Vineyards on steep ground are short of drivers, and spraying exposes those they have to chemicals, noise and the risk of a rollover. Growers need a driverless tracked vineyard tractor with an air-blast sprayer, which works mapped rows with nobody aboard and also carries other implements. It works in mud, dust, sun and spray liquid, at up to 40 °C. People may walk into its path.

Rear implements follow ISO 730 category 2N: 28 mm lower pins, 683 mm span, 25.5 mm top pin, 610 mm mast height. Front implements are our own, with category 2 pins.

We are a small farm-machinery works that builds 12 a year. No single tool may cost over €20,000, and our milling table takes pieces up to 2 m long.

| Need | Target or limit |
|---|---|
| Width, sprayer centred | 1,500 mm at most |
| Headland for a turn, sprayer raised | 6.5 m at most |
| Mass with empty sprayer | 4,600 kg at most |
| Total working mass | up to 7,000 kg |
| Slope at that mass, climbing and parked | 50 % |
| Mean ground pressure, sprayer full | 65 kPa at most |
| Travel speed | at least 10 km/h |
| Lift at hitch points | front 2,200 kg, rear 3,600 kg |
| Rear lift height | to ISO 730 |
| Sideways reach of front implement | ±200 mm |
| Steering of rear hitch | ±45 mm |
| Spray liquid | at least 600 l |
| Leaf wall sprayed, both sides | 0.9 to 1.9 m above ground |
| Work without refuelling or charging | 10 h |
| Stop from full speed on level grass | within 4 m |
| Safety functions | PL d |
| Works cost with sprayer | €160,000 at most |

## Design

**What slope, soil and row ask**

At 7,000 kg, a 50 % slope pulls with 7,000 × 9.81 × 0.447 = 30.7 kN, or 15.4 kN a track. With an assumed side grip of 0.6, turning on the spot asks about 13.5 kN a track, so the slope sizes the drive. Full of liquid, the sprayer rig weighs about 4,820 kg.

**Decisions**

1. **Belts 320 mm wide, 1,350 mm on the ground.** Mean pressure is 47.3 kN / 0.864 m² = 55 kPa. Belts of 250 mm would give 70 kPa. Belts of 400 mm on the same inner gap would make the machine 1,508 mm wide. With centres 1,028 mm apart, 708 mm stays free between the belts for frame and cylinders.

2. **Blower in front, liquid behind.** With everything behind, the blower and its motor add 763 mm there, and the turning circle grows to about 7.0 m. Split, it is about 5.5 m, and the two weights partly balance.

3. **Diesel engine, generator and electric tracks.** Ten hours at 25 kW need 250 kWh. At 0.15 kWh/kg that is a battery of nearly 1,700 kg, too much for the mass limit. Hydrostatic tracks would work, but the blower and spray pump would then need oil lines and breakaway oil couplings across both linkages. A 55 kW engine therefore feeds one 780 V supply for tracks, blower (15 kW) and pump (3 kW). The price is that the tracks cannot have full power while the sprayer runs.

4. **A motor and wheel reducer in each track.** The motor gives 100 Nm rated and 180 Nm peak, through 44.7:1. The reducer limits the peak to 7,600 Nm. At the belt's cord, 383 mm from the axle, that is 19.8 kN against the 15.4 kN needed. The spring-applied brake's 160 Nm holds 160 × 44.7 / 0.383 = 18.7 kN. At 84 rpm the track runs 3.4 m/s. The two motors end 24 mm apart, so a track unit must be drawn outward before a brake can be changed.

5. **An idler pushed softly but held hard.** In reverse, the tight upper run pulls the idler with up to 2 × 19.8 = 39.7 kN. A spring strong enough would load belt and bearings all day. An accumulator pushes with 20 kN instead, and a check valve holds the oil. A relief valve at 160 bar lets a trapped stone through at 45 kN.

6. **Track units on trunnions.** Each unit pivots from −6 to +10° to follow the ground, and a cylinder holds it where wanted. The trunnion is 100 mm C45 with a 40 mm bore. Half of 7,000 kg, 213 mm from its shoulder, gives 7.3 kNm and 76 MPa at rest on level ground; side loads in turns, and a load carried far back, add to this; their sum at the shoulder's sharp corner must be worked out before release. The tension hose runs through the bore.

7. **One cast frame.** A welded box would need ten outside pads welded on and trued. One ductile-iron casting includes them, and puts its weight low. Its tub is 544 mm wide, which leaves 6 mm between a 70 mm cylinder barrel and the belt. At about 1.78 m long it fits the milling table.

8. **A parallel front linkage.** Lower links and tilt cylinders both run 475 mm forward and 225 mm up, so the implement stays upright as it rises. At the lowest position the lift cylinders give 13.2 kNm, and 2,200 kg asks 11.0 kNm. The carriage slides ±250 mm, guided by two 60 mm bars.

9. **A rear carrier that swings.** Steering the tracks alone would move tractor and implement together. A carrier on an upright 45 mm pin swings ±7.5°, which moves the hitch 435 × sin 7.5° = 57 mm when its pins are 650 mm up. Its lift cylinders give 25.0 kNm at the lowest position, where 3,600 kg at the hitch asks 17.0 kNm. Open claws pick the pins up from below.

10. **Sprayer.** Two 400 mm fan wheels on one shaft feed three mouths a side. The HDPE tank is about 0.67 m² × 1.13 m, less rounded edges and recesses: some 720 l. The four bolts that tie it to its frame enter blind bosses, so none of them passes through a wetted wall. With the rear lift in float, the tank unit's own wheels follow the ground.

11. **People.** Radars and cameras slow the tracks to 0.3 m/s for a person within 5 m, and stop them within 1.5 m, or within 5 m on descents steeper than 10 %. Stop buttons and bumper switch mats open a two-channel circuit that removes torque and drops the brakes without software. From 0.3 m/s on level grass, with 0.1 s delay and 3 m/s², the machine stops in 45 mm; the foam is 111 mm deep. From 0.5 m/s it would take 92 mm, and foam packs hard before that.

**Lines that must survive moving joints**

- Twin clamps on the hull keep motor power cables and hoses off the belts.
- Implement lines start at couplings, most of them breakaway, and hang in loops.
- A steel shield separates the turbocharger from the oil hoses below it.

**Making twelve a year**

- Frame: sand-cast on its side round one core, then milled from four sides.
- Drive and idler wheels: sand-cast A356, which saves mass against iron; moulded rubber tyres are bonded on.
- Linkages and track frames: S355 plate and tube, cut and welded. Their bush seats are bored after welding, which would pull them out of line. The rear carrier's two level plates are S690QL, preheated for welding.
- Pins: 42CrMo4, turned, with hardened and ground journals.
- Bodywork: mostly 3 mm DC01, laser-cut and folded, so it needs no press tools.
- Tank, scrolls and ducts: rotationally moulded HDPE, hollow from a low-cost mould.
- Air mouths: printed PA12, as 72 a year do not pay for a mould.
- Sprayer frames: welded tube, vented and galvanised against spray.
- The cost aim settles the running gear: idlers and rollers share one axle and bearing set, six times per machine.
- Bought: engine, generator, reducers, brakes, motor windings, inverters, cylinders, valves, belts, pumps and sensors.

**Order of assembly**

1. Fit trunnions, cylinder pins, clamps, nose and cooler to the frame.
2. Hang the front linkage.
3. Build each track unit aside, belt before outer wheels; slide it onto its trunnion and cap it. Draw the tension hose through and screw its guard on.
4. Fit rear carrier, arms and deck.
5. Lower in engine, generator and pumps as one; add valves, electronics and tanks.
6. Fit roof, hood, walls and sensor wing.
7. Build both sprayer units aside, then pick them up with the claws.

For service, the hood opens 40° once both latches are free. A cap on each reducer disconnects the track for towing; it frees the brake too, so chock the machine first.

**Check against the brief**

- Width: met; 1,348 mm over the belts, 1,420 mm over the hose guards, of 1,500 mm allowed. The tension hoses stand out past the belts, where a vine post could tear them open under pressure, so a guard of 5 mm steel with sloping ends covers each.
- Headland: met, 2 × 2.74 = 5.5 m of 6.5 m.
- Mass: met, 4,100 kg of 4,600 kg.
- Working mass and slope: drive and brake meet them, climbing on peak torque: 19.8 and 18.7 kN a track against 15.4 kN, which leaves the drive 4.4 kN for rolling resistance. Rated torque gives only 11.2 kN, so how long the motors can climb must be calculated. Motor heating, the structure, and tipping on the climb with a full tank raised behind are to be tested. Before that test the tipping slope must be worked out, and well short of it the control must keep a full tank down on its wheels; this may limit where the rig turns. The model below still lacks this and the other changes called for in this section; all must be in it before release.
- Ground pressure: met, 55 kPa mean of 65 kPa; peaks under the rollers, and at the rear with the full tank raised, are higher.
- Speed: met, 12 km/h; 10 asked.
- Front lift: cylinder force met over the whole travel with the mast upright, at worst 13.2 kNm against 11.0 kNm and some 0.8 kNm for the linkage itself; the structure is to be tested, and tipping forward worked out first.
- Rear lift: cylinder force met over the whole travel, at the bottom with 25.0 against 17.0 kNm. Stress in the carrier's top-link notch is estimated at 320 MPa. S355 of this thickness yields at 345 MPa, so the carrier's two level plates are S690QL, which leaves a factor of 690 / 320 = 2.2; the notch must still be tested, also in repeated lifts, as the lug welds 5 mm beside it last no longer in stronger steel. Lifting 3,600 kg also needs a weight in front, or the tractor tips back. Tractor and load together pass 7,000 kg, so the travelling load is lower.
- Rear lift height: missed. The pins rise to 731 mm, below the standard. The arms need a higher pivot and new lift cylinders, and the top link's front pin must rise with that pivot, or the implement leans onto the tractor; lift force, carrier stress, steering, tipping and turning circle must then be worked out again.
- Front reach: met, ±250 mm for ±200 mm.
- Rear steering: met, ±50 mm with the lift right up, and more below that, for ±45 mm.
- Rear hitch sizes: met; 28.7 mm claws stand 688 mm apart for the 683 mm span, and the top link takes 25.5 mm pins at 610 mm.
- Liquid: met, about 720 l for 600 l.
- Leaf wall: to be tested. The air ports span 0.79 to 2.17 m with the unit raised, but leave gaps of up to 0.39 m that the spreading air must cover. If it doesn't, the top mouths must come lower.
- Ten hours: to be tested. The 85 l tank allows 8.5 l/h, about 30 kW on average at 0.24 kg/kWh.
- Stopping: 0.2 × 3.4 + 3.4² / 6 = 2.6 m; to be tested. Steep descents need a lower speed.
- PL d: to be verified for the whole circuit. Radars and safety controller are bought to it, the cameras to SIL 2.
- Cooling at 40 °C: to be tested, after summing all heat against the cooler's 45 kW.
- Mud, dust, sun, spray: to be tested; UV-stable HDPE and PA12 are still to be specified.
- Cost: not costed; all parts, and each tool against its €20,000, have yet to be priced. Shared axles, folded sheet and printed mouths serve it.

The bumpers are 1,280 mm wide, so 34 mm of each belt stands outside them, and 70 mm at the hose guards. The front one moves with the carriage and uncovers more of one track when shifted. Each track therefore needs its own foam-backed switch strips, wide enough for belt and hose guard, before and behind it; room for them is to be worked out. Stopping from 0.5 m/s on level grass would use 83 % of the foam's depth, and foam packs hard before that. The creep speed is therefore 0.3 m/s, which takes 0.1 × 0.3 + 0.3² / 6 = 0.045 m, or 41 %. The 0.1 s must be measured with the brakes falling in, as 0.2 s would take 0.075 m, or 68 %. Down a 10 % slope only 3 − 9.81 × 0.0995 = 2.02 m/s² is left, and the stop takes 0.03 + 0.3² / 4.04 = 0.052 m, or 47 %. On steeper descents the tracks don't creep, but stop for a person within 5 m or a blind radar. From 3.4 m/s down a 20 % slope that would take 0.2 × 3.4 + 3.4² / 2.15 = 6.1 m, so the travel speed must fall with the slope until the stop fits well within 5 m. The slope signal for this must reach PL d, and its sensor is still to be chosen.

design.py (build123d, millimetres) builds the pieces and their assembly, and ends with product, the parts list, where each made piece names the folder of its shop programs. Its other words: bodies: what moves as one, the first standing still; joins: how the copies of a body hold; joints: a tree, each at 0 in the pose drawn; stops: copies that meet at the end of a range; loops: pins that close a linkage; couples: gears, screws, belts and cables; rolls: how it runs on the floor; cables: drawn only; order: each copy with the way it comes from, and how far; show: about six seconds of the product at work; along: threaded on before the wire is fixed; yearly: how many are made in a year; spec: the ratings, loads, sizes and flows of such a product; drives: what moves each axis; tools: tool points with their payload. Part 1 of 7:

FILE: design.py
"""Driverless tracked vineyard tractor, diesel-electric, with its two-part air-blast sprayer.

x points forward, y to the left, z up; x = 0 at the drive axle. "u" is a distance from the middle plane, to either side.
"""

import functools
import math
from contextlib import contextmanager

from build123d import *


# ---------------------------------------------------------------- general
X, Y, Z = Vector(1, 0, 0), Vector(0, 1, 0), Vector(0, 0, 1)
SIDES = {"right": -1, "left": 1}
SHEET = 3
CLINCH_HOLE, VENT, CRUSH_TUBE, CRUSH_HOLE = 8.7, 10, (17.2, 2.9), 17.5
CLEAR = {3: 3.4, 4: 4.5, 5: 5.5, 6: 6.6, 8: 9, 10: 11, 12: 13.5, 16: 17.5, 20: 22}
PITCH = {3: 0.5, 4: 0.7, 5: 0.8, 6: 1, 8: 1.25, 10: 1.5, 12: 1.75, 16: 2, 20: 2.5, 22: 1.5}
STUD, STUD_HOLE, BUTTON_HOLE = 12, 13, 22.5
FINE, POWER_GLAND = 1.5, 32  # the pitch of cable glands and hose nipples, and the thread of the track motors' glands
PLAY = 0.05  # off the shaft of a running or sliding fit
EYE_PIN, EYE_WIDTH, EYE_R, PIN_FILLET, MAIN_PIN, BUSH_D, BUSH_LENGTH = 35, 26, 31, 2, 45, 50, 20
LINK_PIN, LINK_EYE, LINK_HOLE, HITCH_PIN, HITCH_HOLE = 25.5, 51, 26, 28, 28.7  # ISO 730 category 2: the top link's pin, eye and hole, and the lower pins and their holes
CUT_PIN_HOLE, WELD_GAP = MAIN_PIN + 0.3, 0.3
PIN_HEAD, CAP_THICK = 6, 7
TIGHT = 0.03  # on the shaft of a press fit
SHIFT_BAR_D = 60  # both bars of the front mast
PRESSED = {EYE_PIN: EYE_PIN + 0.04, MAIN_PIN: MAIN_PIN + 0.08, SHIFT_BAR_D: SHIFT_BAR_D + 0.08}
STUB_D, STUB_LUG, STUB_LENGTH = 60, 46, 49.5  # a welded stub for a cylinder's eye, and the radius of the plate round it
ANCHOR_FLANGE, ANCHOR_PILOT, ANCHOR_BOLTS = (102, 20), (40, 25), (38, 4, 45)  # a cylinder's pin on the main frame
GRIPS = {"boss": 76, "pivot": 57, "arm": 48, "link": 92, "bogie": 111, "swing": 308}
SEATS = {"boss": 48, "pivot": 35, "arm": 25}  # how far the pins that stand out of one wall are pressed in

# ---------------------------------------------------------------- track units
TRACK_U, BELT_WIDTH, BELT_THICK, CARCASS, BELT_PITCHES = 514, 320, 50, 26, 55
CORD = CARCASS / 2  # the steel cord's depth under the inner face: belt and sprocket have their 86 pitch there
DRIVE_R, IDLER_R, ROLLER_R, WHEELBASE = 370, 240, 110, 1350
DRIVE = (0, BELT_THICK + DRIVE_R)
IDLER = (WHEELBASE, BELT_THICK + IDLER_R)
PIVOT, PIVOT_RANGE = (540, 465), (-6, 10)  # the cylinder's stroke ends there; at -6 the tread is 43 under the deck
BOGIE, BOGIE_HALF, BOGIE_RANGE, BOGIE_EAR, BOGIE_EYES = (677, 300), 172, 8, (70, 32, 8), [(-85, -45), (85, -45)]
ROLLERS = [(BOGIE[0] + k * BOGIE_HALF, BELT_THICK + ROLLER_R) for k in (-1, 1)]
TYRE, ROLLER_TYRE, RIM_BACK, RIM_FRONT, HUB_THICK, WHEEL_OFFSET = 25, 15, 45, 35, 27, 106
DRIVE_BORE, DRIVE_BOLTS, IDLER_BORE, IDLER_BOLTS = 160, (98, 16), 95, (65, 12)
DRIVE_WINDOW, DRIVE_POCKET = [(130, 20, 15), (302, 84, 42)], [(145, 16, 10), (300, 48, 18)]
IDLER_WINDOW, IDLER_POCKET = [(98, 15, 10), (176, 44, 20)], [(102, 11, 8), (176, 26, 10)]
SPROCKET_TEETH, SPROCKET_THICK, SPROCKET_BOLTS, DRUM_D, LUG = 28, 25, (135, 8), 232, (34, 18, 32, 118)
BEAM_PLATE, BEAM_THICK, BEAM_GAP, CHEEK_THICK = 70, 69, 70, 20
CHEEK_OUT = TRACK_U + BEAM_GAP / 2 + CHEEK_THICK
CHEEK = [(392, 335, 20), (590, 335, 30), (635, 250, 30), (720, 250, 30), (760, 305, 30), (845, 295, 30), (875, 245, 20), (940, 245, 20), (968, 135, 25),
         (1092, 135, 25), (1112, 192, 10), (1402, 192, 8), (1402, 240, 8), (1268, 240, 30), (1268, 340, 30), (1402, 340, 8), (1402, 388, 8), (1180, 400, 40), (1120, 520, 40), (680, 610, 200), (392, 610, 20)]
TRACK_GUARD = [(392, 335, 10), (610, 335, 20), (630, 465, 60), (590, 545, 30), (670, 618, 5), (392, 618, 10)]
GUARD_U, TOP_STRIP = 600, ((700, 602), (1100, 520))
HOSE_GUARD, HOSE_GUARD_SCREWS = (90, 100, 5), [(x, s * 110) for x in (-120, 40) for s in (-1, 1)]  # half its width, its height and its sheet; the screws are measured from the pivot
AXLE_D, AXLE_HALF, AXLE_SHOULDER, HUB_BEARING, HUB_SHIM = 50, 120, 18.5, (80, 20, 4), 1
HUB_START, HUB_LENGTH, ROLLER_WEB, HUB_CAP, CAP_SPIGOT = AXLE_SHOULDER + HUB_BEARING[1], 89, 55, 10, 6  # a cap is thicker by its spigot where the screw pulls
YOKE_TAIL, YOKE_HALF, YOKE_PLAY, GUIDE, GUIDE_X, BOGIE_STOP = 190, 66, 1.2, (280, 25), 1260, (170, 25)  # the guides reach past the axle
TENSION_TRAVEL, TENSION_SPARE, TENSION_SEAT_X = 30, 20, 905
ACCUMULATOR, ACCUMULATOR_U, ACCUMULATOR_D, MANIFOLD_X = (815, 430), 598, 146, 915
MANIFOLD_BOLTS, MANIFOLD_PORT, RELIEF = [(962, 421), (966, 280)], (962, 308), (1035, 375)
TRUNNION_D, TRUNNION_PILOT, TRUNNION_BOLTS, TRUNNION_END, PIVOT_CAP_BOLTS = 100, 50, (90, 8), 631.5, (35, 4)
PIVOT_TUBE, PIVOT_BUSH, PIVOT_BORE = (140, 304, 628), (110, 60, 3), 104  # outside and its two ends; outside, length and flange
PIVOT_PLAY, NIPPLE_AT, DOUBLER_THICK = 0.2, 96, 15
CARRIER_U, CARRIER_THICK, DRIVE_PILOT, SPINDLE_BOLTS, MOTOR_BOLTS = 320, 30, 80, (59, 8), (133, 6)
MOTOR_FLANGE, JACKET_D, STATOR_D, JACKET_END, SHIELD_THICK, COVER_BOLTS = 290, 236, 206, 184, 14, (110.5, 6)
REGISTER_PLAY = 0.12  # H8/f7, where flange and shield enter the jacket
BRAKE_D, BRAKE_LENGTH, BRAKE_SPIGOT, RESOLVER_PILOT, WAVE_HEIGHT, ROTOR_SEAT, RESOLVER_SEAT = 190, 82, (70, 4), (80, 2), 1.5, 40.06, 15.03
MOTOR_TORQUE, REDUCER_TORQUE, GEAR_EFFICIENCY = (100, 180), 7600, 0.96  # Nm: the motor's rated and peak, and the most that the reducer bears
MOTOR_BEARINGS, BRAKE_BOLTS, COVER_LENGTH = (11, 176), (85, 3), 110
KEY, KEY_FLOOR, MOTOR_KEYS, KEY_TURNS, KEYED_D, SHAFT_END = (8, 7, 50), 8.5, (-46, 231), (0, 180), 24.98, -76  # two keys in the sun and two in the brake
COOLANT_GROOVES, POWER_ENTRY, SIGNAL_ENTRY, DOWEL, SPINDLE_DOWELS = (77, 93, 109, 125), 160, 290, (12, 45, 16), (SPINDLE_BOLTS[0], 4, 22.5)
SUN_1, SUN_2, RING = 13, 16, 83  # teeth of the bought two-stage wheel drive
GEAR_RATIO = (SUN_1 + RING) * (SUN_2 + RING) / (SUN_1 * SUN_2) - 1
MODE_TOP, MODE_FOOT = (1014, 689), (1030, 215)
FORK, FORK_DROP, FORK_GAP, FORK_EAR, FORK_PIN, FORK_KEEPER = (70, 90), 10, 30, 19, 86, 72  # the stub that holds the cylinder's foot in double shear

# ---------------------------------------------------------------- main frame
HULL, WALL, TAIL, TAIL_WALL, FRAME_TOP, DRAFT = 272, 30, 80, 25, 940, 1
HULL_SIDE = [(293, 946, 4), (293, 397, 60), (407, 283, 60), (1334, 283, 60), (1465, 555, 30), (1342, 802, 40), (1342, 946, 4)]
TAIL_SIDE = [(-312, 945.5, 3), (-312, 892, 8), (-175, 892, 25), (-175, 748, 25), (-312, 748, 8), (-312, 698, 8), (150, 698, 200), (330, 600, 8), (330, 945.5, 3)]
HULL_ROOM = [(343, 1100, 20), (343, 418, 40), (420, 342, 40), (1310, 322, 40), (1414, 555, 20), (1342, 700, 14), (1560, 700, 20), (1560, 1100, 20)]
TAIL_ROOM = [(-148, 1100, 20), (-148, 733, 25), (159, 733, 235), (380, 613, 20), (380, 1100, 20)]
PAD_U, CYLINDER_U, LOW_CYLINDER_U = 280, 318, 313  # the low cylinders lie beside the belt
ANCHOR_U = CYLINDER_U - EYE_WIDTH / 2 - 1
STOP_AT = (1145, 832)
CLAMPS = {"small": (16.4, 33, 27), "large": (24.4, 45, 36)}  # twin hose clamps: bore, distance between the hoses, height
HULL_CLAMPS = {"coolant": [(365, 710)], "motor": [(490, 715)], "mode": [(720, 660)], "front": [(620, 795), (930, 780)]}  # outside both walls, they keep the lines off the belts
WALL_CLAMPS = [(560, 885), (860, 885)]  # on the right wall: oil inside, spray liquid outside
NOSE_SCREWS = [(1332, 775), (1365, 708), (1398, 642)]
DECK_THICK, DECK_REAR, DECK_FRONT, DECK_RIM = 6, -160, 1335, 1000
DECK_TOP = FRAME_TOP + DECK_THICK
DECK_SCREWS = [(x, s * u) for s in (-1, 1) for x, u in ((-110, 67), (160, 67), (470, 257), (640, 257), (820, 257), (1120, 257))]

# ---------------------------------------------------------------- front linkage
LINK_U, LINK_THICK, CROSS_TUBE = 278, 20, (70, 10)
FRONT_PIVOT, MAST_FOOT, FRONT_LUG, FRONT_ANCHOR, LINK_TUBE = (1275, 370), (1750, 595), (1490, 540), (1143, 688), (1600, 510)
TILT_ANCHOR, MAST_TOP, MAST_TUBE = (1275, 850), (1750, 1075), (1750, 695)
FRONT_RANGE, TILT_RANGE, SHIFT = (-40, 4), (-40, 80), 250
MAST_HEAD, MAST_BEAM = 45, (12, 60, 980)  # the radius round the top bar; the beam under it: thickness, depth and the height of its middle
UPRIGHT_THICK, UPRIGHT_WIDTH, UPRIGHT_U, UPRIGHT_KINK, FOOT_THICK = 25, 75, 325, (770, 935), 10
SHIFT_BAR, SHIFT_BUSH, SLEEVE_HALF, SLEEVE_D, SLEEVE_BORE, BRACKET_U = (1845, 640), (65, 30), 135, 80, 62, 100
SHIFT_RAM, SHIFT_SIZE, SHIFT_LUG_THICK, RAM_BOLTS = (1845, 560), (32, 20), 25, 38
HOOK_U, HOOK_TOP, SLIDER_THICK, LEG_X, LEG_THICK, STRUT = 391, 766, 40, 1815, 30, 40
HITCH_FLOAT, LUG_GAP = 6, 56  # side play at each claw, and between the implement's top lugs: welded frames hold 3 each
FRONT_HITCH, FRONT_TOP_PIN = (1900, 618), (1888, 1010)
FOOT_SCREWS, HOOK_SCREWS = [(1725, 700), (1775, 700), (1750, 658)], [(LEG_X + k * (LEG_THICK + STRUT) / 2, HOOK_TOP - STRUT / 2) for k in (0, 1)]

# ---------------------------------------------------------------- rear linkage, mostly
SWING_X, SWING_RANGE, SWING_EYE, SWING_ANCHOR, SWING_Z = -255, 7.5, (-235, -112), (140, -112), 990
SWING_PAD = ((-140, 190), (82, 170), 40)
SWING_PLATES, SWING_PLATE_THICK, CARRIER_HALF, CARRIER_SIDE = (667, 945), 30, 150, 25
CARRIER_TOP = SWING_PLATES[1] + SWING_PLATE_THICK
REAR_PIVOT, REAR_HITCH, REAR_LUG, REAR_TUBE, REAR_ANCHOR = (-200, 400), (-690, 650), (-442, 585), (-574, 591), (-290, 1150)
ARM_U, REAR_CYLINDER_U, REAR_HOOK_U, REAR_RANGE = 177, 212, 344, (-56, 10)
HORNS, LOCK_PIN = (42, 36, 34), (10, 20)  # a rear claw's reach behind, before and over its pin; its lock pin's diameter and height over that pin
TOP_LINK, TOP_LUG_U, TOP_LUG_THICK, CART_LUG_THICK = ((-270, 1030), (-610, REAR_HITCH[1] + 610)), 31, 15, 20
# cylinders: bore, rod, closed length, stroke
MODE_RAM, FRONT_RAM, TILT_RAM, REAR_RAM = (60, 25, 386, 140), (55, 22, 345, 180), (50, 28, 480, 160), (63, 30, 530, 345)
SWING_RAM = (55, 22, 359, 32)  # its stroke ends the swing before the carrier meets the deck or a track motor

# ---------------------------------------------------------------- body
BODY_U, HOOD_U, HOOD_TOP, HOOD_REAR, LEDGE_Z, RIM_SCREW_Z = 560, 405, 1400, 1038, 1362, 980
RIDGE, EAVE, NOSE_TIP, JAW = (1490, 225, HOOD_TOP), (1450, HOOD_U, 1330), (1660, 272, 1245), (1460, HOOD_U, 1010)
HOOD_HEM, RIM_U = [(1373, 930), (1105, 888), (HOOD_REAR, 888)], HOOD_U - 8
SKIRT = [(1028, 970), (1028, 780, 3), (1060, 790, 10), (1105, 888, 10), (1205, 900, 20), (1236, 860, 20), (1236, 772, 8), (1274, 772, 8), (1330, 850, 20), (1330, 970)]
HOOD_HINGE, HINGE_U, HOOD_OPEN, HINGE_SCREWS, ROOF_WAY = (705, HOOD_TOP + 9), 204, 40, (650, 678), (812, 50)
STAY_U, STAY_FOOT, STAY_TOP, STAY_FORCE = 378, (1315, 984), (1075, 1300), 350  # the hood's gas springs
BOW_X, BOW_U, BOW_TUBE, BOW_SCREWS = 755, 300, (25, 2.5), [(-14, 34), (14, 34)]
WALL_FRONT, WALL_CORNER = ((987, BODY_U, 911), (987, BODY_U, 1292)), ((1034, 410, 1322), (1034, 410, 911))
SCOOP_REAR, SCOOP_FRONT, SCOOP_PEAK, SCOOP_INNER = (425, 557, 1387), (975, 557, 1303), (560, 350, 1607), (1032, 228, 1404)
ROOF_REAR, INTAKE_TOP = 420, 1463
WALL_SCREWS, SCOOP_SCREWS = (-120, 130, 380), [(470, 1352), (700, 1317), (930, 1282)]
WALL_EDGE_SCREWS, WALL_STRIP, CHEEK_SCREWS, WING_STAY = [(-110, 1330), (-132, 1110), (-141, 1020), (-96, 1020), (-87, 1110)], 8, [(-48, 1515), (-8, 1480)], 8
PANEL = [(428, 945, 6), (972, 925, 6), (972, 1258, 6), (428, 1340, 6)]
PANEL_SCREWS = [(443, z) for z in (1060, 1154, 1247)] + [(950, 1120), (950, 1235)]
PANEL_FEET = [(x, RIM_SCREW_Z) for x in (443, 700, 950)]
GAUGES, PANEL_BUTTONS, KEY_SWITCH, DISPLAY, SOCKETS = [(499, 1110), (499, 1036)], [(677, 1259), (747, 1255)], (590, 1259), (750, 1045), [(872, 1200), (872, 1133)]
INTAKE_SCREWS, ROOF_SCREWS, WING_SCREWS = [(x, s * 205) for x in (1060, 1150, 1240) for s in (-1, 1)], (-90, 90), (-58, 28)
NOSE_SIDE = [(1475, 566), (1586, 630), (1650, 760), (1572, 1180), (1400, 1180), (1345, 1000), (1345, 815), (1300, 783), (1412, 560)]
NOSE_PLATE, NOSE_PLATE_SCREWS = [(1362, 800, 8), (1450, 622, 8), (1520, 630, 8), (1580, 662, 8), (1580, 753, 8), (1455, 837, 8)], [(1462, 640), (1560, 675), (1560, 742), (1390, 790)]
GRILLE_LOW, GRILLE_HIGH, GRILLE_HALF, GRILLE_SWEEP = (1700, 775), (1624, 1180), 150, 55
GRILLE_SCREWS, COOLER_SCREWS = [(1615, 820), (1557, 1130)], [(1445, 870), (1470, 1000)]
FRONT_PODS, REAR_PODS, POD_HEIGHT = (1828, 122, 1503), (-246, 352, 1690), 158
WING_TOP, WING_LOW, WING_U, WING_SCREW_U = (-205, 1690), (70, 1455), 480, 496
SMALL_STOP_AT, LATCH_AT, LAMP_AT = (1440, 262), (1255, 850), (190, 1217)
LATCH_PIVOT, LATCH_OPEN, KEEPER_TOP = (-58, 13), 90, 124  # from the latch's stud
NOSE_SOCKETS, REAR_SOCKETS, SOCKET_PLATE, SOCKET_HOLES = (1420, 305, 1090), (-150, 300, 865), (60, 150, 6), [(-46, 33), (6, 33), (50, BUTTON_HOLE)]

# ---------------------------------------------------------------- under the covers
CRANK_Z, BELL_X, MOUNTS_X, MOUNT_U, MOUNT_HEIGHT, PUMP_AT = 680, 640, (680, 1090), 312, 40, (1130, 174, 740)
TANK_AT, TANK, TANK_TAB, FILLER, TANK_PORTS = (138, 348), (540, 402, 406), 24, (0, 122), [(-90, 42), (-90, 170)]
TAIL_PIPE = (600, -95)
BOXES = {"inverter": (220, 170, 120), "link": (220, 180, 350), "control": (220, 170, 70), "computer": (140, 120, 60), "safety": (130, 140, 50), "battery": (330, 100, 125), "header": (130, 80, 175), "fan": (340, 150, 165)}
BOXES_AT = {"inverter": [(565, -450), (565, 450)], "link": [(830, 455)], "control": [(830, -452)], "computer": [(952, 300)], "safety": [(1226, 292)]}
NOSE_FLOOR, BATTERY_AT, BATTERY_WAY = (1490, 1610.5, 690), (1557, 0), (1555, 230)  # its rear, front and top: the battery stands in the cold air ahead of the cooler
HEADERS_AT = [(1452, s * 115) for s in (-1, 1)]  # on the cooler: engine water at the right, the electrics' coolant at the left
TURBO, SHIELD_X, SHIELD_SHEET, SHIELD_SCREWS = ((800, 920), -155, 1090, 130), (775, 945), 1.5, [(805, 985), (915, 985)]  # its ends, its axis and its diameter
VALVES, VALVES_X, VALVE_PITCH, STAND = (400, 260, 110), 120, 42, (234, 54, 150, 5)  # the stand: half its length and width, its height and its sheet
VALVE_FEET, STAND_FEET = ([(VALVES_X + i * reach, j * 35) for i in (-1, 1) for j in (-1, 1)] for reach in (VALVES[0] / 2 + 10, STAND[0] + 18))
BOX_FOOT, BOX_FLANGE = 12, 5
BOARD, BOARD_HOLES, BOARD_Z, PLUG_Y = (160, 100, 1.6), (74, 44), 14, 40
HOSE_WAY = (1228, -308)
DECK_WAYS = [(x, s * u) for s in (-1, 1) for x, u in ((470, 310), (230, 112))] + [HOSE_WAY]
GROMMETS = {"small": (13, 10.2), "large": (40, 33), "deck": (60, 54)}  # hole and bore

# ---------------------------------------------------------------- fan unit, from its lower hitch pins
FAN_PITCH, TUBE, TUBE_WALL, RAIL_U, RAIL_Z, RAIL_FRONT, HOOP_X, HOOP_TOP = 2.2, 40, 3, 400, -108, 895, 100, 450
HOOP_DEEP, HOOP_WALL = 60, 5  # the hoop is a tube 60 x 40, as the top pin pulls it backward
FLOOR_Z = RAIL_Z + TUBE / 2
FLOOR_TOP, FLOOR_BARS, FLOOR_BOLT_U = FLOOR_Z + 6, (330, 640), 290
BRACE_ANGLE, BRACE_Z = 31, 115
SKID = [(132, -128), (132, -225, 60), (195, -308, 90), (660, -308, 110), (757, -200, 60), (757, -128)]
SKID_WINDOWS = [[(175, -163, 12), (175, -240, 55), (272, -240, 15), (272, -163, 15)], [(325, -163, 30), (325, -240, 30), (543, -240, 30), (543, -163, 30)],
                [(595, -163, 12), (595, -240, 30), (702, -240, 65), (702, -163, 10)]]
FAN_Z, BULKHEADS, BULKHEAD_THICK, SCROLL_BOLTS, FAN_MOTOR_BOLTS = 420, (395, 625), 10, (226, 8), (108, 4, 45)
BULKHEAD_U, WEB_THICK, GAP_STAYS, TOWER_BOLTS = 240, 8, (-18, 18), (-35, 0, 35)  # the last two in degrees over the level, at each side
BULKHEAD_WEB = [(302, FLOOR_TOP), (645, FLOOR_TOP), (645, 250, 5), (622, 250, 5), (590, 105, 20), (403, 105, 10), (403, FAN_Z, 4), (385, FAN_Z, 4), (302, 40, 20)]
SCROLL_WALL, FAN_D, FAN_WIDTH, FAN_BORE, FAN_KEYWAY, FAN_EYE, FAN_GAP, FAN_RPM, FAN_TORQUE = 9, 400, 100, 40, (12.1, 23.3), 280, 3, 4000, (36, 54)
LOW_SCROLL, LOW_SCROLL_X = [(130, 70, 60), (250, 127, 25), (318, 425, 40), (318, 490, 150), (280, 625, 40), (280, 930, 20)], (405, 585)
HIGH_SCROLL, HIGH_SCROLL_X = [(283, 185, 250), (283, 448, 16), (295, 464, 16), (295, 670, 40), (135, 945, 15)], (635, 772)
INLET, INLET_HALF = [(772, 240, 12), (810, 270, 30), (903, 545, 12), (903, 567, 12), (795, 690, 12), (772, 690, 12)], 165
COLLAR, TOWER_X, TOWER_HALF = (530, 812, 150, 945, 985), sum(HIGH_SCROLL_X) / 2, 115
TOWER_SIDE = [(1, 985, 12), (96, 985, 12), (95, 1250, 200), (84, 1565, 20), (1, 1565, 20)]
MOUTH, MOUTH_SCREWS, NOZZLES = (50, 300, 210), (30, 100), (62, 180)
LOW_MOUTH_X, MID_MOUTH, TOP_MOUTH = 472, (530, 770), (43, 1405)
GUARD_FOOT, GUARD_KNEE = 580, (690, 275)
GUARD_BOLTS = (GUARD_FOOT - 32, GUARD_FOOT + 28)
COWL_X, COWL_U, COWL_TOP, DRIVE_BOX = (140, 295), 330, 630, (650, 835, 280, 115)
VALVE_POST = (375, 190, 1030)
BUMPER_HALF, BUMPER_KNEE, BUMPER_SWEEP, BUMPER_HEIGHT, FOAM, MAT = 640, 420, 40, 325, 125, 8
BUMPER_WALL, BUMPER_RIB, BUMPER_CLEVIS = 6, 35, (1003, 455)  # the ribs reach this far behind the beam's ends
RIB_Z = BUMPER_HEIGHT / 2 - 5 - BUMPER_WALL
RADARS, RADAR_TURN = [(-2, s * 400) for s in (-1, 1)], 20  # on the upper rib, each turned outward
FRONT_BUMPER = (1062, -42)

# ---------------------------------------------------------------- tank unit
CART_TUBE, CART_WALL, CART_U, CART_Z, CART_X, CART_HOOP_TOP = 50, 4, 398, REAR_HITCH[1], (-1335, -550), 1415
CART_CROSS, TRAY_BARS, TRAY_Z, CART_WHEEL, CART_WHEEL_R = (-775, -1310), (-775, -1030), 835, (-1300, 567), 195
GUSSET_THICK, GUSSET_X = 10, 29  # from the axle
SPRAY_TANK = [(-680, 840, 130), (-1040, 840, 250), (-1400, 990, 160), (-1400, 1500, 900), (-1290, 1885, 230), (-680, 1885, 150)]
SPRAY_TANK_HALF, SPRAY_TANK_EDGE, SPRAY_TANK_WALL, LID_AT, LID_HOLE = 575, 125, 8.5, (-945, 170), 210
TANK_DENTS = [([(-945, 700, 30), (-825, 700, 30), (-835, 1050, 30), (-950, 1050, 30)], 60), ([(-1290, 2000, 30), (-1020, 1330, 105), (-640, 2000, 30)], 16),
              ([(-1400, 760, 30), (-1000, 760, 30), (-1000, 1130, 60), (-1070, 1300, 45)], 16)]
TANK_RIBS, TANK_RIB = [((-1008, 1520), (-970, 1760)), ((-1080, 1140), (-1088, 1020))], (28, 31)  # up the middle of each scoop: their radius, and how deep their axes lie
TANK_OUTLET, AGITATOR, LEVEL_STUB = (-900, -190, SPRAY_TANK[0][1]), (-900, 130, SPRAY_TANK[0][1]), (SPRAY_TANK[0][0], 300, 1700)
LEVEL_FOOT = (-900, -30, SPRAY_TANK[0][1])  # the level tube's own way into the tank, clear of outlet and agitator
SPRAY_PUMP_AT, SPRAY_PUMP, PUMP_SHELF, PUMP_COVER = (-1160, -92), (140, 340, 160), (180, 30), (195, 170)  # the shelf's width and depth, the cover's half width and height
REAR_TERMINALS = (-1160, 260)
TRAY_THICK, TRAY_X, CRADLE_X, HOOP_BAR_Z, HOOP_POST_U, HOOP_FIN = 5, (-740, -1320), -1285, 1125, 190, (70, 1240)
TANK_BOSS, TANK_KEYS, TIE_TUBE, TIE_HOLE = (100, 26), [(-900, s * 300) for s in (-1, 1)], (21.3, 3.2), 21.5
TANK_TIES = [(s * u, z) for u, z in ((150, CART_HOOP_TOP), (300, HOOP_BAR_Z)) for s in (-1, 1)]
REAR_BUMPER = (-1868, 770)


# ================================================================ sketches and features
def both(half):
    """A whole outline from the corners of its half at +y."""
    return [*half, *((p[0], -p[1], *p[2:]) for p in reversed(half))]


def across(half):
    """A whole outline from the corners of its half at +x."""
    return [*half, *((-p[0], *p[1:]) for p in reversed(half))]


def ring(radius, count, start=0):
    return [(radius * math.cos(a), radius * math.sin(a)) for a in (math.radians(start + 360 * k / count) for k in range(count))]


def shape(corners):
    """A face through corners (x, y) or (x, y, radius); a negative radius is a chamfer."""
    points, spans = [Vector(c[0], c[1]) for c in corners], []
    for k, c in enumerate(corners):
        p, r = points[k], c[2] if len(c) > 2 else 0
        a, b = (points[k - 1] - p).normalized(), (points[(k + 1) % len(points)] - p).normalized()
        half = math.radians(a.get_angle(b)) / 2
        back = r / math.tan(half) if r > 0 else -r
        spans.append((p + a * back, p + (a + b).normalized() * (r / math.sin(half) - r) if r > 0 else None, p + b * back))
    edges = []
    for (a, mid, b), (c, _, _) in zip(spans, spans[1:] + spans[:1]):
        if (a - b).length > 1e-6:
            edges.append(Edge.make_three_point_arc(a, mid, b) if mid is not None else Edge.make_line(a, b))
        if (b - c).length > 1e-6:
            edges.append(Edge.make_line(b, c))
    face = Face(Wire(edges))
    return face if face.normal_at().Z > 0 else -face


def wrap(circles):
    """A face stretched anticlockwise round circles (x, y, radius); a negative radius hollows the edge."""
    normals = []
    for a, b in zip(circles, circles[1:] + circles[:1]):
        run = Vector(b[0] - a[0], b[1] - a[1])
        normals.append(math.atan2(run.Y, run.X) - math.acos((a[2] - b[2]) / run.length))
    spot = lambda c, angle: Vector(c[0] + c[2] * math.cos(angle), c[1] + c[2] * math.sin(angle))
    edges = []
    for k, c in enumerate(circles):
        a, b = normals[k - 1], normals[k]
        sweep = (b - a) % math.tau - (math.tau if c[2] < 0 else 0)
        edges += [Edge.make_three_point_arc(spot(c, a), spot(c, a + sweep / 2), spot(c, b)), Edge.make_line(spot(c, b), spot(circles[(k + 1) % len(circles)], b))]
    return Face(Wire(edges))


def rect(w, h, r=0, at=(0, 0)):
    return shape([(at[0] + i * w / 2, at[1] + j * h / 2, r) for i, j in ((-1, -1), (1, -1), (1, 1), (-1, 1))])


def disc(d, at=(0, 0)):
    return Pos(*at) * Face(Wire.make_circle(d / 2))


def slab(face, thick, plane=Plane.XZ, mode=Mode.ADD):
    """Extrudes a face equally to both sides of a plane."""
    extrude(plane.offset(-thick / 2) * face, amount=thick, dir=plane.z_dir, mode=mode)


def prism(face, start, end, plane=Plane.XY, mode=Mode.ADD):
    extrude(plane.offset(start) * face, amount=end - start, dir=plane.z_dir, mode=mode)


def block(x, y, z, r=0, mode=Mode.ADD):
    prism(rect(x[1] - x[0], y[1] - y[0], r, (sum(x) / 2, sum(y) / 2)), *z, mode=mode)


def spun(profile, mode=Mode.ADD):
    """Revolves corners (radius, z) about z."""
    revolve(Plane.XZ * shape(profile), Axis.Z, mode=mode)


def rods(d, starts, way, length, mode=Mode.ADD):
    add([Solid.make_cylinder(d / 2, length, Plane(Vector(p), z_dir=way)) for p in starts], mode=mode)


def holes(d, starts, way, depth):
    rods(d, starts, way, depth, Mode.SUBTRACT)


def cross_holes(d, points, half=60):
    """Holes along y through a plate that stands in the x-z plane."""
    holes(d, [(x, -half, z) for x, z in points], Y, 2 * half)


def cut(faces, plane, depth=SHEET):
    """Windows through a sheet whose outer face lies in the plane."""
    add([Solid.extrude(plane.offset(0.5) * f, plane.z_dir * -(depth + 1)) for f in faces], mode=Mode.SUBTRACT)


def slots(w, h, pitch=14, wide=6):
    count = int((h - wide) // pitch) + 1
    return [rect(w, wide, 0, (0, (k - (count - 1) / 2) * pitch)) for k in range(count)]


def facing(a, b, c, out):
    """The plane through three corners, from a along a-b, that looks toward out."""
    a, b, c = map(Vector, (a, b, c))
    normal = (b - a).cross(c - a).normalized()
    return Plane(a, x_dir=b - a, z_dir=normal if normal.dot(Vector(out)) > 0 else -normal)


def above(plane, x, y):
    o, n = plane.origin, plane.z_dir
    return (x, y, o.Z - (n.X * (x - o.X) + n.Y * (y - o.Y)) / n.Z)


def flip(points):
    return [(x, -y, z) for x, y, z in points]


def pair(*points):
    """Corners at the left, then the same at the right, in one round."""
    return [*points, *reversed(flip(points))]


def folded(facets, out, thick=SHEET, radius=None):
    """A folded sheet. facets: (corners of the outer face, number of the facet that it is folded from); the first looks toward out.
    Edges that meet without a fold are left as weld seams, and folds stop short of a corner that they share."""
    radius = radius or thick
    key = lambda p: tuple(round(v, 3) for v in p)
    loops, normals = [], []
    for corners, parent in facets:
        loop = [Vector(p) for p in corners]
        normal = lambda: sum(((a - loop[0]).cross(b - loop[0]) for a, b in zip(loop, loop[1:])), Vector()).normalized()
        runs = lambda points: {(key(a), key(b)) for a, b in zip(points, points[1:] + points[:1])}
        if (normal().dot(Vector(out)) < 0) if parent is None else runs(loop) & runs(loops[parent]):
            loop.reverse()
        loops.append(loop)
        normals.append(normal())
    owner = {(key(a), key(b)): i for i, loop in enumerate(loops) for a, b in zip(loop, loop[1:] + loop[:1])}
    faces, folds = [], {}
    for i, loop in enumerate(loops):
        face = Face(Wire.make_polygon(loop))
        face = face if face.normal_at().dot(normals[i]) > 0 else -face
        for a, b in zip(loop, loop[1:] + loop[:1]):
            if (j := owner.get((key(b), key(a)))) is None:
                continue
            along, angle = (b - a).normalized(), math.radians(normals[i].get_angle(normals[j]))
            inward, convex = normals[i].cross(along), normals[i].cross(normals[j]).dot(along) > 0
            is_fold = facets[i][1] == j or facets[j][1] == i
            back = math.tan(angle / 2) * (radius * is_fold + thick * convex) + 0.2 * (not is_fold)
            p, q = a - along * thick * 1.2, b + along * thick * 1.2
            face = max(face.cut(Face(Wire.make_polygon([p - inward, q - inward, q + inward * back, p + inward * back]))).faces(), key=lambda f: f.area)
            if is_fold:
                folds[i, j] = (a, b, inward, back, angle, convex)
        faces.append(face)
    solids = [Solid.extrude(face, n * -thick) for face, n in zip(faces, normals)]
    for j, (_, i) in enumerate(facets):
        if i is None:
            continue
        a, b, inward, back, angle, convex = folds[i, j]
        along = (b - a).normalized()
        reach = [[(Vector(v) - a).dot(along) for v in faces[m].vertices() if abs((Vector(v) - a).dot(folds[m, n][2]) - back) < 1e-4] for m, n in ((i, j), (j, i))]
        shared = lambda p: sum(key(p) in (key(f[0]), key(f[1])) for f in folds.values()) > 2
        start = max(0, *map(min, reach)) + 1.5 * thick * shared(a)
        end = min((b - a).length, *map(max, reach)) - 1.5 * thick * shared(b)
        p, q, n = a + inward * back + along * start, a + inward * back + along * end, normals[i]
        hinge = Axis(p + n * (-radius - thick if convex else radius), along if convex else -along)
        solids.append(Solid.revolve(Face(Wire.make_polygon([p, q, q - n * thick, p - n * thick])), math.degrees(angle), hinge))
    return solids[0].fuse(*solids[1:], tol=1e-4)


def inset(corners, by):
    """The outline that lies inside rounded corners by a wall's thickness."""
    points = [Vector(c[0], c[1]) for c in corners]
    turn = math.copysign(1, sum(a.cross(b).Z for a, b in zip(points, points[1:] + points[:1])))
    inner = []
    for k, p in enumerate(points):
        a, b = (p - points[k - 1]).normalized(), (points[(k + 1) % len(points)] - p).normalized()
        m, n = Z.cross(a) * turn, Z.cross(b) * turn
        q = p + (m + n) * (by / (1 + m.dot(n)))
        inner.append((q.X, q.Y, corners[k][2] - by * math.copysign(1, a.cross(b).Z * turn)))
    return inner


def cushion(corners, start, end, edge, plane, wall=0):
    """An extrusion with both rims rounded; with a wall, the room inside it."""
    with BuildPart() as p:
        prism(shape(inset(corners, wall)), start + wall, end - wall, plane)
        fillet([e for f in p.faces().filter_by(plane) for e in f.edges()], edge - wall)
    return p.part


def bent_tube(corners, size, wall, radius, plane, deep=None):
    """Square tube along an open path of three straights; deep: across the plane, if it is oblong."""
    deep = deep or size
    with BuildPart() as p:
        with BuildLine(plane) as path:
            FilletPolyline(*corners, radius=radius)
        start = plane.from_local_coords(corners[0])
        with BuildSketch(Plane(start, x_dir=plane.z_dir, z_dir=plane.from_local_coords(corners[1]) - start)):
            RectangleRounded(deep, size, wall + 1)
            RectangleRounded(deep - 2 * wall, size - 2 * wall, 1, mode=Mode.SUBTRACT)
        sweep(path=path.line)
    return p.part


def box_tube(length, size=TUBE, wall=TUBE_WALL, start=0, end=0, vents=()):
    """Square tube along z, its ends mitred about y. vents: where it is drilled to let the zinc in and out."""
    with BuildPart() as p:
        prism(rect(size, size, wall + 1) - rect(size - 2 * wall, size - 2 * wall, 1), -2 * size, length + 2 * size)
        lean = [size * math.tan(math.radians(a)) for a in (start, end)]
        slab(shape([(-size, -lean[0]), (size, lean[0]), (size, length + lean[1]), (-size, length - lean[1])]), 2 * size, mode=Mode.INTERSECT)
        if vents:
            holes(VENT, [(-size, 0, z) for z in vents], X, 2 * size)
    return p.part


# ================================================================ the list of pieces
PIECES = {}
BLACK, CHASSIS, SILVER, RED, GALVANISED = "#2b2d31 paint", "#34363a paint", "#c4c6c8 paint", "#d8343f plastic", "zinc steel"
GUARD_RED = "#e8342c paint"
S235, S355, DC01, C45, CRMO = "mild steel S235", "structural steel S355", "steel DC01", "steel C45", "alloy steel 42CrMo4"
ALU, STAINLESS, TYRE_BLACK = "aluminium 6061-T6", "stainless steel 304", "#2a2a2c rubber"


def listed(function, entry):
    PIECES[function.__name__[5:].replace("_", " ").capitalize()] = entry
    return functools.cache(function)


def made(material, finish):
    return lambda f: listed(f, {"folder": f.__name__[5:], "material": material, "finish": finish})


def bought(name, grams, finish=BLACK, material="steel", threads=()):
    return lambda f: listed(f, {"bought": name, "grams": grams, "finish": finish, "material": material, **({"threads": list(threads)} if threads else {})})


def standard(name):
    return lambda f: listed(f, {"bought": name})


def thread(d, starts, way, length, male=False, pitch=None):
    return [{"male": male, "d": d, "pitch": pitch or PITCH[d], "from": list(Vector(p)), "to": list(Vector(p) + Vector(way) * length)} for p in starts]


def at_z(points, z):
    return [(x, y, z) for x, y in points]


def tapped(d, starts, way, depth):
    """Blind threads, drilled three pitches deeper."""
    holes(round(d - PITCH[d], 1), starts, way, depth + 3 * PITCH[d])
    holes(d, starts, way, depth)


def plate(face, thick, *drilled):
    """A flat piece that stands in the x-z plane, with holes (diameter, places)."""
    with BuildPart() as p:
        slab(face, thick)
        for d, points in drilled:
            cross_holes(d, points)
    return p.part


def sleeve(outer, inner, length, edge=0.0):
    with BuildPart() as p:
        spun([(inner / 2, 0, -edge), (outer / 2, 0, -edge), (outer / 2, length, -edge), (inner / 2, length, -edge)])
    return p.part


# ================================================================ standard parts
HEADS = {"ISO4762": {3: (5.5, 3, 2.5), 4: (7, 4, 3), 6: (10, 6, 5), 8: (13, 8, 6), 10: (16, 10, 8), 12: (18, 12, 10), 16: (24, 16, 14)},
         "ISO7380": {6: (10.5, 3.3, 4), 8: (14, 4.4, 5)}, "ISO4017": {10: (16, 6.4), 12: (18, 7.5), 16: (24, 10)}}
NUTS = {"ISO7040 M10": (10, 16, 8.4, 3), "ISO7040 M12": (12, 18, 10.8, 3.6), "ISO7040 M20": (20, 30, 18, 6), "ISO4035 M12": (12, 18, 6, 0)}


@functools.cache
def make_screw(kind, d, length):
    with BuildPart() as p:
        if kind == "ISO4017":
            flats, high = HEADS[kind][d]
            prism(shape(ring(flats / 3 ** 0.5, 6)), 0, high)
        elif kind == "TAPPING":
            spun([(r * d, z * d) for r, z in ((0, 0), (0.95, 0), (0.95, 0.45), (0.62, 0.8), (0, 0.8))])
        else:
            head, high, key = HEADS[kind][d]
            spun([(0, 0), (head / 2, 0), (head / 2, high, -d / 10), (0, high)] if kind == "ISO4762" else [(0, 0), (head / 2, 0), (head / 2, high / 4), (head / 4 + 0.6, high), (0, high)])
            prism(shape(ring(key / 3 ** 0.5, 6)), high * 0.45, high, mode=Mode.SUBTRACT)
        rods(d, [(0, 0, 0)], -Z, length)
    return p.part


@functools.cache
def make_nut(name):
    d, flats, high, collar = NUTS[name]
    with BuildPart() as p:
        prism(shape(ring(flats / 3 ** 0.5, 6)) - disc(d), 0, high)
        if collar:
            prism(disc(0.9 * flats) - disc(d), high, high + collar)
    return p.part


@standard("CLINCH M6")
def make_clinch_nut():
    with BuildPart() as p:
        spun([(3, -0.9), (CLINCH_HOLE / 2, -0.9), (CLINCH_HOLE / 2, 0), (5.5, 0), (5.5, 4), (3, 4)])
    return p.part


@bought("wrapped bronze bush 45 x 50 x 20, PTFE-lined", 65, "bronze", "bronze")
def make_bush():
    return sleeve(BUSH_D + 2 * TIGHT, MAIN_PIN + PLAY, BUSH_LENGTH, 0.5)


@bought("wrapped bronze bush 60 x 65 x 30, PTFE-lined", 125, "bronze", "bronze")
def make_shift_bush():
    return sleeve(SHIFT_BUSH[0] + 2 * TIGHT, SHIFT_BAR_D + 2 * PLAY, SHIFT_BUSH[1], 0.5)


@bought("grease nipple DIN 71412, M8", 7, "zinc steel", threads=thread(8, [(0, 0, 0)], -Z, 9, True))
def make_grease_nipple():
    with BuildPart() as p:
        prism(shape(ring(5.2, 6)), 0, 4)
        spun([(0, -9), (4, -9), (4, 0), (2.4, 4), (2.4, 7), (3.25, 9), (2, 11), (0, 11)])
    return p.part


def grommet(size):
    hole, bore = GROMMETS[size]
    with BuildPart() as p:
        spun([(bore / 2, -5), (hole / 2 + TIGHT, -5, -0.5), (hole / 2 + TIGHT, 0), (hole / 2 + 3.5, 0), (hole / 2 + 3.5, 3, -1), (bore / 2, 3)])
    return p.part


@bought("cable grommet for a 13 mm hole", 3, "black rubber", "rubber EPDM")
def make_small_grommet():
    return grommet("small")


@bought("cable grommet for a 40 mm hole", 8, "black rubber", "rubber EPDM")
def make_large_grommet():
    return grommet("large")


@bought("cable grommet for a 60 mm hole", 12, "black rubber", "rubber EPDM")
def make_deck_grommet():
    return grommet("deck")


def twin_clamp(size):
    """The hoses run along x; its halves and cover plate are drawn as one"""
    bore, apart, high = CLAMPS[size]
    with BuildPart() as p:
        prism(rect(30, apart + high + 4, 3), 0, high)
        holes(bore, [(-15, s * apart / 2, high / 2) for s in (-1, 1)], X, 30)
        holes(CLEAR[8], [(0, 0, 0)], Z, high)
    return p.part


@bought("twin hose clamp DIN 3015-3 with rubber inserts for 14 to 16 mm, and cover plate", 60, "black plastic", "PA6")
def make_small_clamp():
    return twin_clamp("small")


@bought("twin hose clamp DIN 3015-3 with rubber inserts for 20 to 24 mm, and cover plate", 95, "black plastic", "PA6")
def make_large_clamp():
    return twin_clamp("large")


@bought("parallel key DIN 6885 A {} x {} x {}".format(*KEY), 21, "steel")
def make_key():
    wide, high, length = KEY
    with BuildPart() as p:
        prism(rect(wide, length, wide / 2 - 0.01), KEY_FLOOR, KEY_FLOOR + high, Plane.YZ)
    return p.part


def keyways(start, end):
    """Two in a hub, opposite each other."""
    half, reach = KEY[0] / 2 + 0.005, KEY_FLOOR + KEY[1] + 0.3
    block((-reach, reach), (-half, half), (start, end), mode=Mode.SUBTRACT)


# ================================================================ pins and caps
def headed_pin(d, kind):
    """Its head lies under z = 0; a cap is screwed to the other end."""
    r, head, grip = (d - PLAY) / 2, round(d / 2 + 7), GRIPS[kind]
    seat = [(PRESSED[d] / 2, 0), (PRESSED[d] / 2, SEATS[kind]), (r, SEATS[kind])] if kind in SEATS else [(r, 0)]
    with BuildPart() as p:
        spun([(0, -PIN_HEAD), (head, -PIN_HEAD, -1), (head, 0), *seat, (r, grip + 0.5, -1), (0, grip + 0.5)])
        tapped(12 if d == MAIN_PIN else 10, [(0, 0, grip + 0.5)], -Z, 22)
    return p.part

def eye_journal(shoulder, end, way=1):
    """The corners of a pin that carries a cylinder's eye, from its shoulder on."""
    r = (EYE_PIN - PLAY) / 2
    return [(r, way * shoulder, PIN_FILLET), (r, way * end, -1), (0, way * end)]


def end_cap(outer, thick, screw, edge=2):
    with BuildPart() as p:
        spun([(CLEAR[screw] / 2, 0), (outer / 2, 0, -0.5), (outer / 2, thick, -edge), (CLEAR[screw] / 2, thick)])
    return p.part


ANCHOR_END = ANCHOR_FLANGE[1] + EYE_WIDTH + 2


@made(CRMO, "zinc steel")
def make_anchor_pin():
    """Screwed to its pad from outside, so that it comes off with the engine in place."""
    (outer, thick), (pilot, deep) = ANCHOR_FLANGE, ANCHOR_PILOT
    with BuildPart() as p:
        spun([(0, -deep), ((pilot - PLAY) / 2, -deep, -1), ((pilot - PLAY) / 2, 0), (outer / 2, 0, -0.5), (outer / 2, thick, -1), *eye_journal(thick, ANCHOR_END)])
        holes(CLEAR[12], at_z(ring(*ANCHOR_BOLTS), 0), Z, thick)
        holes(20, at_z(ring(*ANCHOR_BOLTS), thick), -Z, 13)
        tapped(10, [(0, 0, ANCHOR_END)], -Z, 22)
    return p.part


@made(CRMO, CHASSIS)
def make_eye_stub():
    shoulder = LINK_THICK + 1.5
    with BuildPart() as p:
        spun([(0, 0), (STUB_D / 2, 0, -1), (STUB_D / 2, shoulder, -1), *eye_journal(shoulder, STUB_LENGTH)])
        tapped(10, [(0, 0, STUB_LENGTH)], -Z, 22)
    return p.part


@made(CRMO, "zinc steel")
def make_boss_pin():
    return headed_pin(EYE_PIN, "boss")


@made(CRMO, "zinc steel")
def make_pivot_pin():
    """Drawn into its seat by the thread in its end; the link turns on it in a bush."""
    return headed_pin(MAIN_PIN, "pivot")


@made(CRMO, "zinc steel")
def make_arm_pin():
    return headed_pin(MAIN_PIN, "arm")


@made(CRMO, "zinc steel")
def make_link_pin():
    return headed_pin(LINK_PIN, "link")


@made(CRMO, "zinc steel")
def make_bogie_pin():
    return headed_pin(MAIN_PIN, "bogie")


@made(CRMO, "zinc steel")
def make_swing_pin():
    return headed_pin(MAIN_PIN, "swing")


@made(C45, CHASSIS)
def make_small_cap():
    return end_cap(50, CAP_THICK, 10)


@made(C45, CHASSIS)
def make_large_cap():
    return end_cap(60, CAP_THICK, 12)


@made(S355, CHASSIS)
def make_anchor_boss():
    return sleeve(60, EYE_PIN, 48, 1)


# ================================================================ hydraulic cylinders: z runs from the base eye to the rod eye
RAM_NECK, RAM_FLOOR, RAM_PISTON, RAM_CLEAR = 56, 66, 25, 56


def ram_eye(way):
    """With its bush, whose rims clear a pin's fillet, and its grease nipple."""
    r, half = (EYE_PIN + PLAY) / 2, EYE_WIDTH / 2
    slab(wrap([(0, 0, EYE_R), (0, way * (RAM_NECK - 13) + 2, 13)]), EYE_WIDTH)
    add(Solid.revolve(shape(both([(0, half), (r + PIN_FILLET, half), (r, half - PIN_FILLET)])), 360, Axis.Y), mode=Mode.SUBTRACT)
    rods(7, [(EYE_R - 5, 0, way * 13)], (2, 0, way), 11)


def ram_barrel(bore, rod, closed, stroke):
    r, end = bore / 2 + 5, closed - RAM_CLEAR
    with BuildPart() as p:
        ram_eye(1)
        spun([(0, RAM_NECK), (r, RAM_NECK, -4), (r, end, -3), (rod / 2 + PLAY, end), (rod / 2 + PLAY, RAM_FLOOR + RAM_PISTON + stroke),
              (bore / 2, RAM_FLOOR + RAM_PISTON + stroke), (bore / 2, RAM_FLOOR), (0, RAM_FLOOR)])
        rods(20, [(r - 3, 0, RAM_FLOOR + 15), (r - 3, 0, end - 20)], X, 19)  # ports
        rods(10, [(r + 9, 0, RAM_FLOOR + 15)], Z, end - RAM_FLOOR - 35)  # pipe to the rod side
    return p.part


def ram_rod(bore, rod, closed, stroke):
    with BuildPart() as p:
        ram_eye(-1)
        foot = RAM_FLOOR - closed
        spun([(0, foot), (bore / 2 - PLAY, foot), (bore / 2 - PLAY, foot + RAM_PISTON), (rod / 2, foot + RAM_PISTON), (rod / 2, -30), (0, -30)])
    return p.part


def ram_name(bore, rod, closed, stroke):
    return f"hydraulic cylinder {bore}/{rod} x {stroke}, 200 bar, with bushed and greased eyes for {EYE_PIN} mm pins, load-holding valve and position sensor 24 V"


@bought(ram_name(*MODE_RAM), 4000)
def make_mode_barrel():
    return ram_barrel(*MODE_RAM)


@bought(ram_name(*MODE_RAM), 1800, "chrome")
def make_mode_rod():
    return ram_rod(*MODE_RAM)


@bought(ram_name(*FRONT_RAM) + ", short", 2800)
def make_short_barrel():
    return ram_barrel(*FRONT_RAM)


@bought(ram_name(*FRONT_RAM) + ", short", 1600, "chrome")
def make_short_rod():
    return ram_rod(*FRONT_RAM)


@bought(ram_name(*SWING_RAM), 2900)
def make_swing_barrel():
    return ram_barrel(*SWING_RAM)


@bought(ram_name(*SWING_RAM), 1650, "chrome")
def make_swing_rod():
    return ram_rod(*SWING_RAM)


@bought(ram_name(*TILT_RAM), 4500)
def make_tilt_barrel():
    return ram_barrel(*TILT_RAM)


@bought(ram_name(*TILT_RAM), 2500, "chrome")
def make_tilt_rod():
    return ram_rod(*TILT_RAM)


@bought(ram_name(*REAR_RAM), 5600)
def make_lift_barrel():
    return ram_barrel(*REAR_RAM)


@bought(ram_name(*REAR_RAM), 3300, "chrome")
def make_lift_rod():
    return ram_rod(*REAR_RAM)


SHIFT_CYLINDER, SHIFT_END, SHIFT_ROD_END = "hydraulic cylinder 32/20 x 500, 200 bar, front flange, with load-holding valve and position sensor 24 V", 132, HOOK_U + LINK_THICK


@bought(SHIFT_CYLINDER, 3600)
def make_shift_barrel():
    with BuildPart() as p:
        seat, top, (bore, rod) = BRACKET_U + 6, SHIFT_END - 25, (d / 2 for d in SHIFT_SIZE)
        foot = top - 2 * SHIFT - 22
        spun([(0, foot - 12), (bore + 5, foot - 12, -3), (bore + 5, SHIFT_END, -2), (rod + PLAY, SHIFT_END), (rod + PLAY, top), (bore, top), (bore, foot), (0, foot)])
        prism(wrap([(-RAM_BOLTS, 0, 11), (0, 0, 30), (RAM_BOLTS, 0, 11), (0, 0, 30)]) - disc(SHIFT_SIZE[0] + 8), seat, seat + 12)
        holes(CLEAR[10], at_z(ring(RAM_BOLTS, 2), seat), Z, 12)
    return p.part


@bought(SHIFT_CYLINDER, 1500, "chrome", threads=thread(12, [(0, 0, SHIFT_ROD_END)], -Z, 26))
def make_shift_rod():
    with BuildPart() as p:
        foot, (bore, rod) = SHIFT_END - 25 - SHIFT - 22, (d / 2 for d in SHIFT_SIZE)
        spun([(0, foot), (bore - PLAY, foot), (bore - PLAY, foot + 22), (rod, foot + 22), (rod, SHIFT_ROD_END), (0, SHIFT_ROD_END)])
        holes(12, [(0, 0, SHIFT_ROD_END)], -Z, 26)
    return p.part


TENSIONER, TENSION_REACH = "hydraulic cylinder 60/32 x 50, 200 bar, track tensioner with self-aligning rod coupler, 2 mm and 5 degrees", IDLER[0] - YOKE_TAIL - TENSION_SEAT_X


@bought(TENSIONER, 3200, threads=thread(16, [(0, 0, 0)], Z, 28))
def make_tension_barrel():
    with BuildPart() as p:
        spun([(0, 0), (34, 0, -2), (34, 160, -2), (16 + PLAY, 160), (16 + PLAY, 120 + TENSION_SPARE), (30, 120 + TENSION_SPARE), (30, 95 - TENSION_TRAVEL), (0, 95 - TENSION_TRAVEL)])
        holes(16, [(0, 0, 0)], Z, 28)
    return p.part


@bought(TENSIONER, 2100, "chrome", threads=thread(20, [(0, 0, TENSION_REACH)], Z, 25, True))
def make_tension_rod():
    with BuildPart() as p:
        spun([(0, 95), (30 - PLAY, 95), (30 - PLAY, 120), (16, 120), (16, TENSION_REACH - 58), (28, TENSION_REACH - 58, -4), (28, TENSION_REACH - 18, -4), (18, TENSION_REACH - 18), (18, TENSION_REACH),
              (10, TENSION_REACH), (10, TENSION_REACH + 25), (0, TENSION_REACH + 25)])
    return p.part


# ================================================================ main frame
ANCHORS = {at: u - EYE_WIDTH / 2 - 1 - ANCHOR_FLANGE[1] for at, u in ((MODE_TOP, LOW_CYLINDER_U), (FRONT_ANCHOR, LOW_CYLINDER_U), (TILT_ANCHOR, CYLINDER_U))}  # the faces of their pads
FRAME_BOSSES = [(PIVOT, 116, PAD_U), (FRONT_PIVOT, 44, LINK_U - 1), *((at, ANCHOR_FLANGE[0] / 2 + 1, u) for at, u in ANCHORS.items())]


def frame_pattern(stock):
    """The outside of the casting, parted on the middle plane."""
    with BuildPart() as p:
        extrude(Plane.XZ * shape(HULL_SIDE), amount=HULL, both=True, taper=DRAFT)
        extrude(Plane.XZ * shape(TAIL_SIDE), amount=TAIL, both=True, taper=DRAFT)
        for (x, z), r, face in FRAME_BOSSES:
            high = face + stock - HULL
            boss = Solid.revolve(Plane.XZ * shape([(0, -1), (r + 9, -1), (r + 9, 0), (r + 1.5, 0, 6), (r + 1.5 - (high + 4) * 0.035, high + 4), (0, high + 4)]), 360, Axis.Z).split(Plane.XY.offset(high), Keep.BOTTOM)
            add([side(s, x, HULL, z) * boss for s in (-1, 1)])
    return p.part


def frame_core():
    with BuildPart() as p:
        extrude(Plane.XZ * shape(HULL_ROOM), amount=HULL - WALL, both=True, taper=1)
        fillet([e for f in p.faces().filter_by(Plane.XZ) for e in f.edges()], 8)
        with BuildPart() as channel:
            extrude(Plane.XZ * shape(TAIL_ROOM), amount=TAIL - TAIL_WALL, both=True, taper=1)
            fillet([e for f in channel.faces().filter_by(Plane.XZ) for e in f.edges()], 8)
    return p.part


FRAME_WAYS, WAY_HOLE = [(420, 850)], 48  # the coolant hoses leave the tub here
SWING_BORE, SWING_SEATS = 46, [(FRAME_TOP - 2 * BUSH_LENGTH, Z), (742, -Z)]  # two bushes in each lug of the tail stop on a shoulder
SUMP_PLUG, SUMP_HOLE = (900, 0), 48  # the engine's oil is drained through the floor
FRAME_CLAMPS, FRAME_DRAINS = [(390, 560), (700, 880), (1000, 880), (1100, 400), (800, 400), (1260, 600), (560, 760), (850, 640)], [(x, s * 170) for x in (470, 730, 1000, 1260) for s in (-1, 1)]  # it is screwed down by these to be machined; the lower ones drain it


@made("ductile iron", CHASSIS)
def make_main_frame():
    with BuildPart() as p:
        add(frame_pattern(0))
        add(frame_core(), mode=Mode.SUBTRACT)
        split(bisect_by=Plane.XY.offset(FRAME_TOP), keep=Keep.BOTTOM)
        cross_holes(TRUNNION_PILOT, [PIVOT], 400)
        cross_holes(16, [(PIVOT[0] + x, PIVOT[1] + z) for x, z in ring(*TRUNNION_BOLTS)], 400)
        cross_holes(MAIN_PIN, [FRONT_PIVOT], 400)
        cross_holes(ANCHOR_PILOT[0], ANCHORS, 400)
        cross_holes(12, [(x + i, z + k) for x, z in ANCHORS for i, k in ring(*ANCHOR_BOLTS)], 400)
        cross_holes(20, [STOP_AT], 400)
        cross_holes(WAY_HOLE, FRAME_WAYS, 400)
        for s in (-1, 1):
            tapped(8, [(x, s * HULL, z) for x, z in sum(HULL_CLAMPS.values(), NOSE_SCREWS)], Y * -s, 16)
        holes(8, [(x, -HULL, z) for x, z in WALL_CLAMPS], Y, WALL)
        tapped(10, at_z(DECK_SCREWS, FRAME_TOP), -Z, 22)
        holes(SWING_BORE, [(SWING_X, 0, FRAME_TOP)], -Z, 260)
        for z, way in SWING_SEATS:
            holes(BUSH_D, [(SWING_X, 0, z)], way, 3 * BUSH_LENGTH)
        cross_holes(CLEAR[8], FRAME_CLAMPS, 400)
        holes(CLEAR[8], at_z(FRAME_DRAINS, 270), Z, 80)
        holes(SUMP_HOLE, at_z([SUMP_PLUG], 270), Z, 80)
    return p.part


@made(C45, "steel")
def make_trunnion():
    r, pilot, end = (TRUNNION_D - PIVOT_PLAY) / 2, (TRUNNION_PILOT - 3 * PLAY) / 2, TRUNNION_END - PAD_U
    with BuildPart() as p:
        spun([(20, -15), (pilot, -15, -1), (pilot, 0), (110, 0, -1), (110, 20, -1), (65, 20), (65, 21), (r, 21), (r, end, -2), (20, end)])
        holes(CLEAR[16], at_z(ring(*TRUNNION_BOLTS), 0), Z, 20)
        tapped(10, at_z(ring(*PIVOT_CAP_BOLTS), end), -Z, 22)
    return p.part


@made(C45, CHASSIS)
def make_pivot_cap():
    with BuildPart() as p:
        spun([(15, 0), (66, 0, -0.5), (66, 12, -3), (15, 12, -1)])
        holes(CLEAR[10], at_z(ring(*PIVOT_CAP_BOLTS), 0), Z, 12)
    return p.part


@made("phosphor bronze", "bronze")
def make_pivot_bush():
    outer, length, flange = PIVOT_BUSH
    with BuildPart() as p:
        spun([(TRUNNION_D / 2, -length, -1), (outer / 2 + 1.5 * TIGHT, -length, -1), (outer / 2 + 1.5 * TIGHT, 0), (64, 0), (64, flange), (TRUNNION_D / 2, flange, -1)])
    return p.part


def box_feet(kind):
    w, d, _ = BOXES[kind]
    return [(i * (w / 2 + BOX_FOOT), j * (d / 2 - 20)) for i in (-1, 1) for j in (-1, 1)]


def crosswise_feet(kind, *places):
    """Of boxes that stand across the machine."""
    return [(x + j, y + i) for x, y in places for i, j in box_feet(kind)]


BATTERY_FEET, HEADER_FEET = crosswise_feet("battery", BATTERY_AT), crosswise_feet("header", *HEADERS_AT)
TANK_FEET = [(i * (TANK[0] / 2 + TANK_TAB / 2 + 2), j * 140) for i in (-1, 1) for j in (-1, 1)]
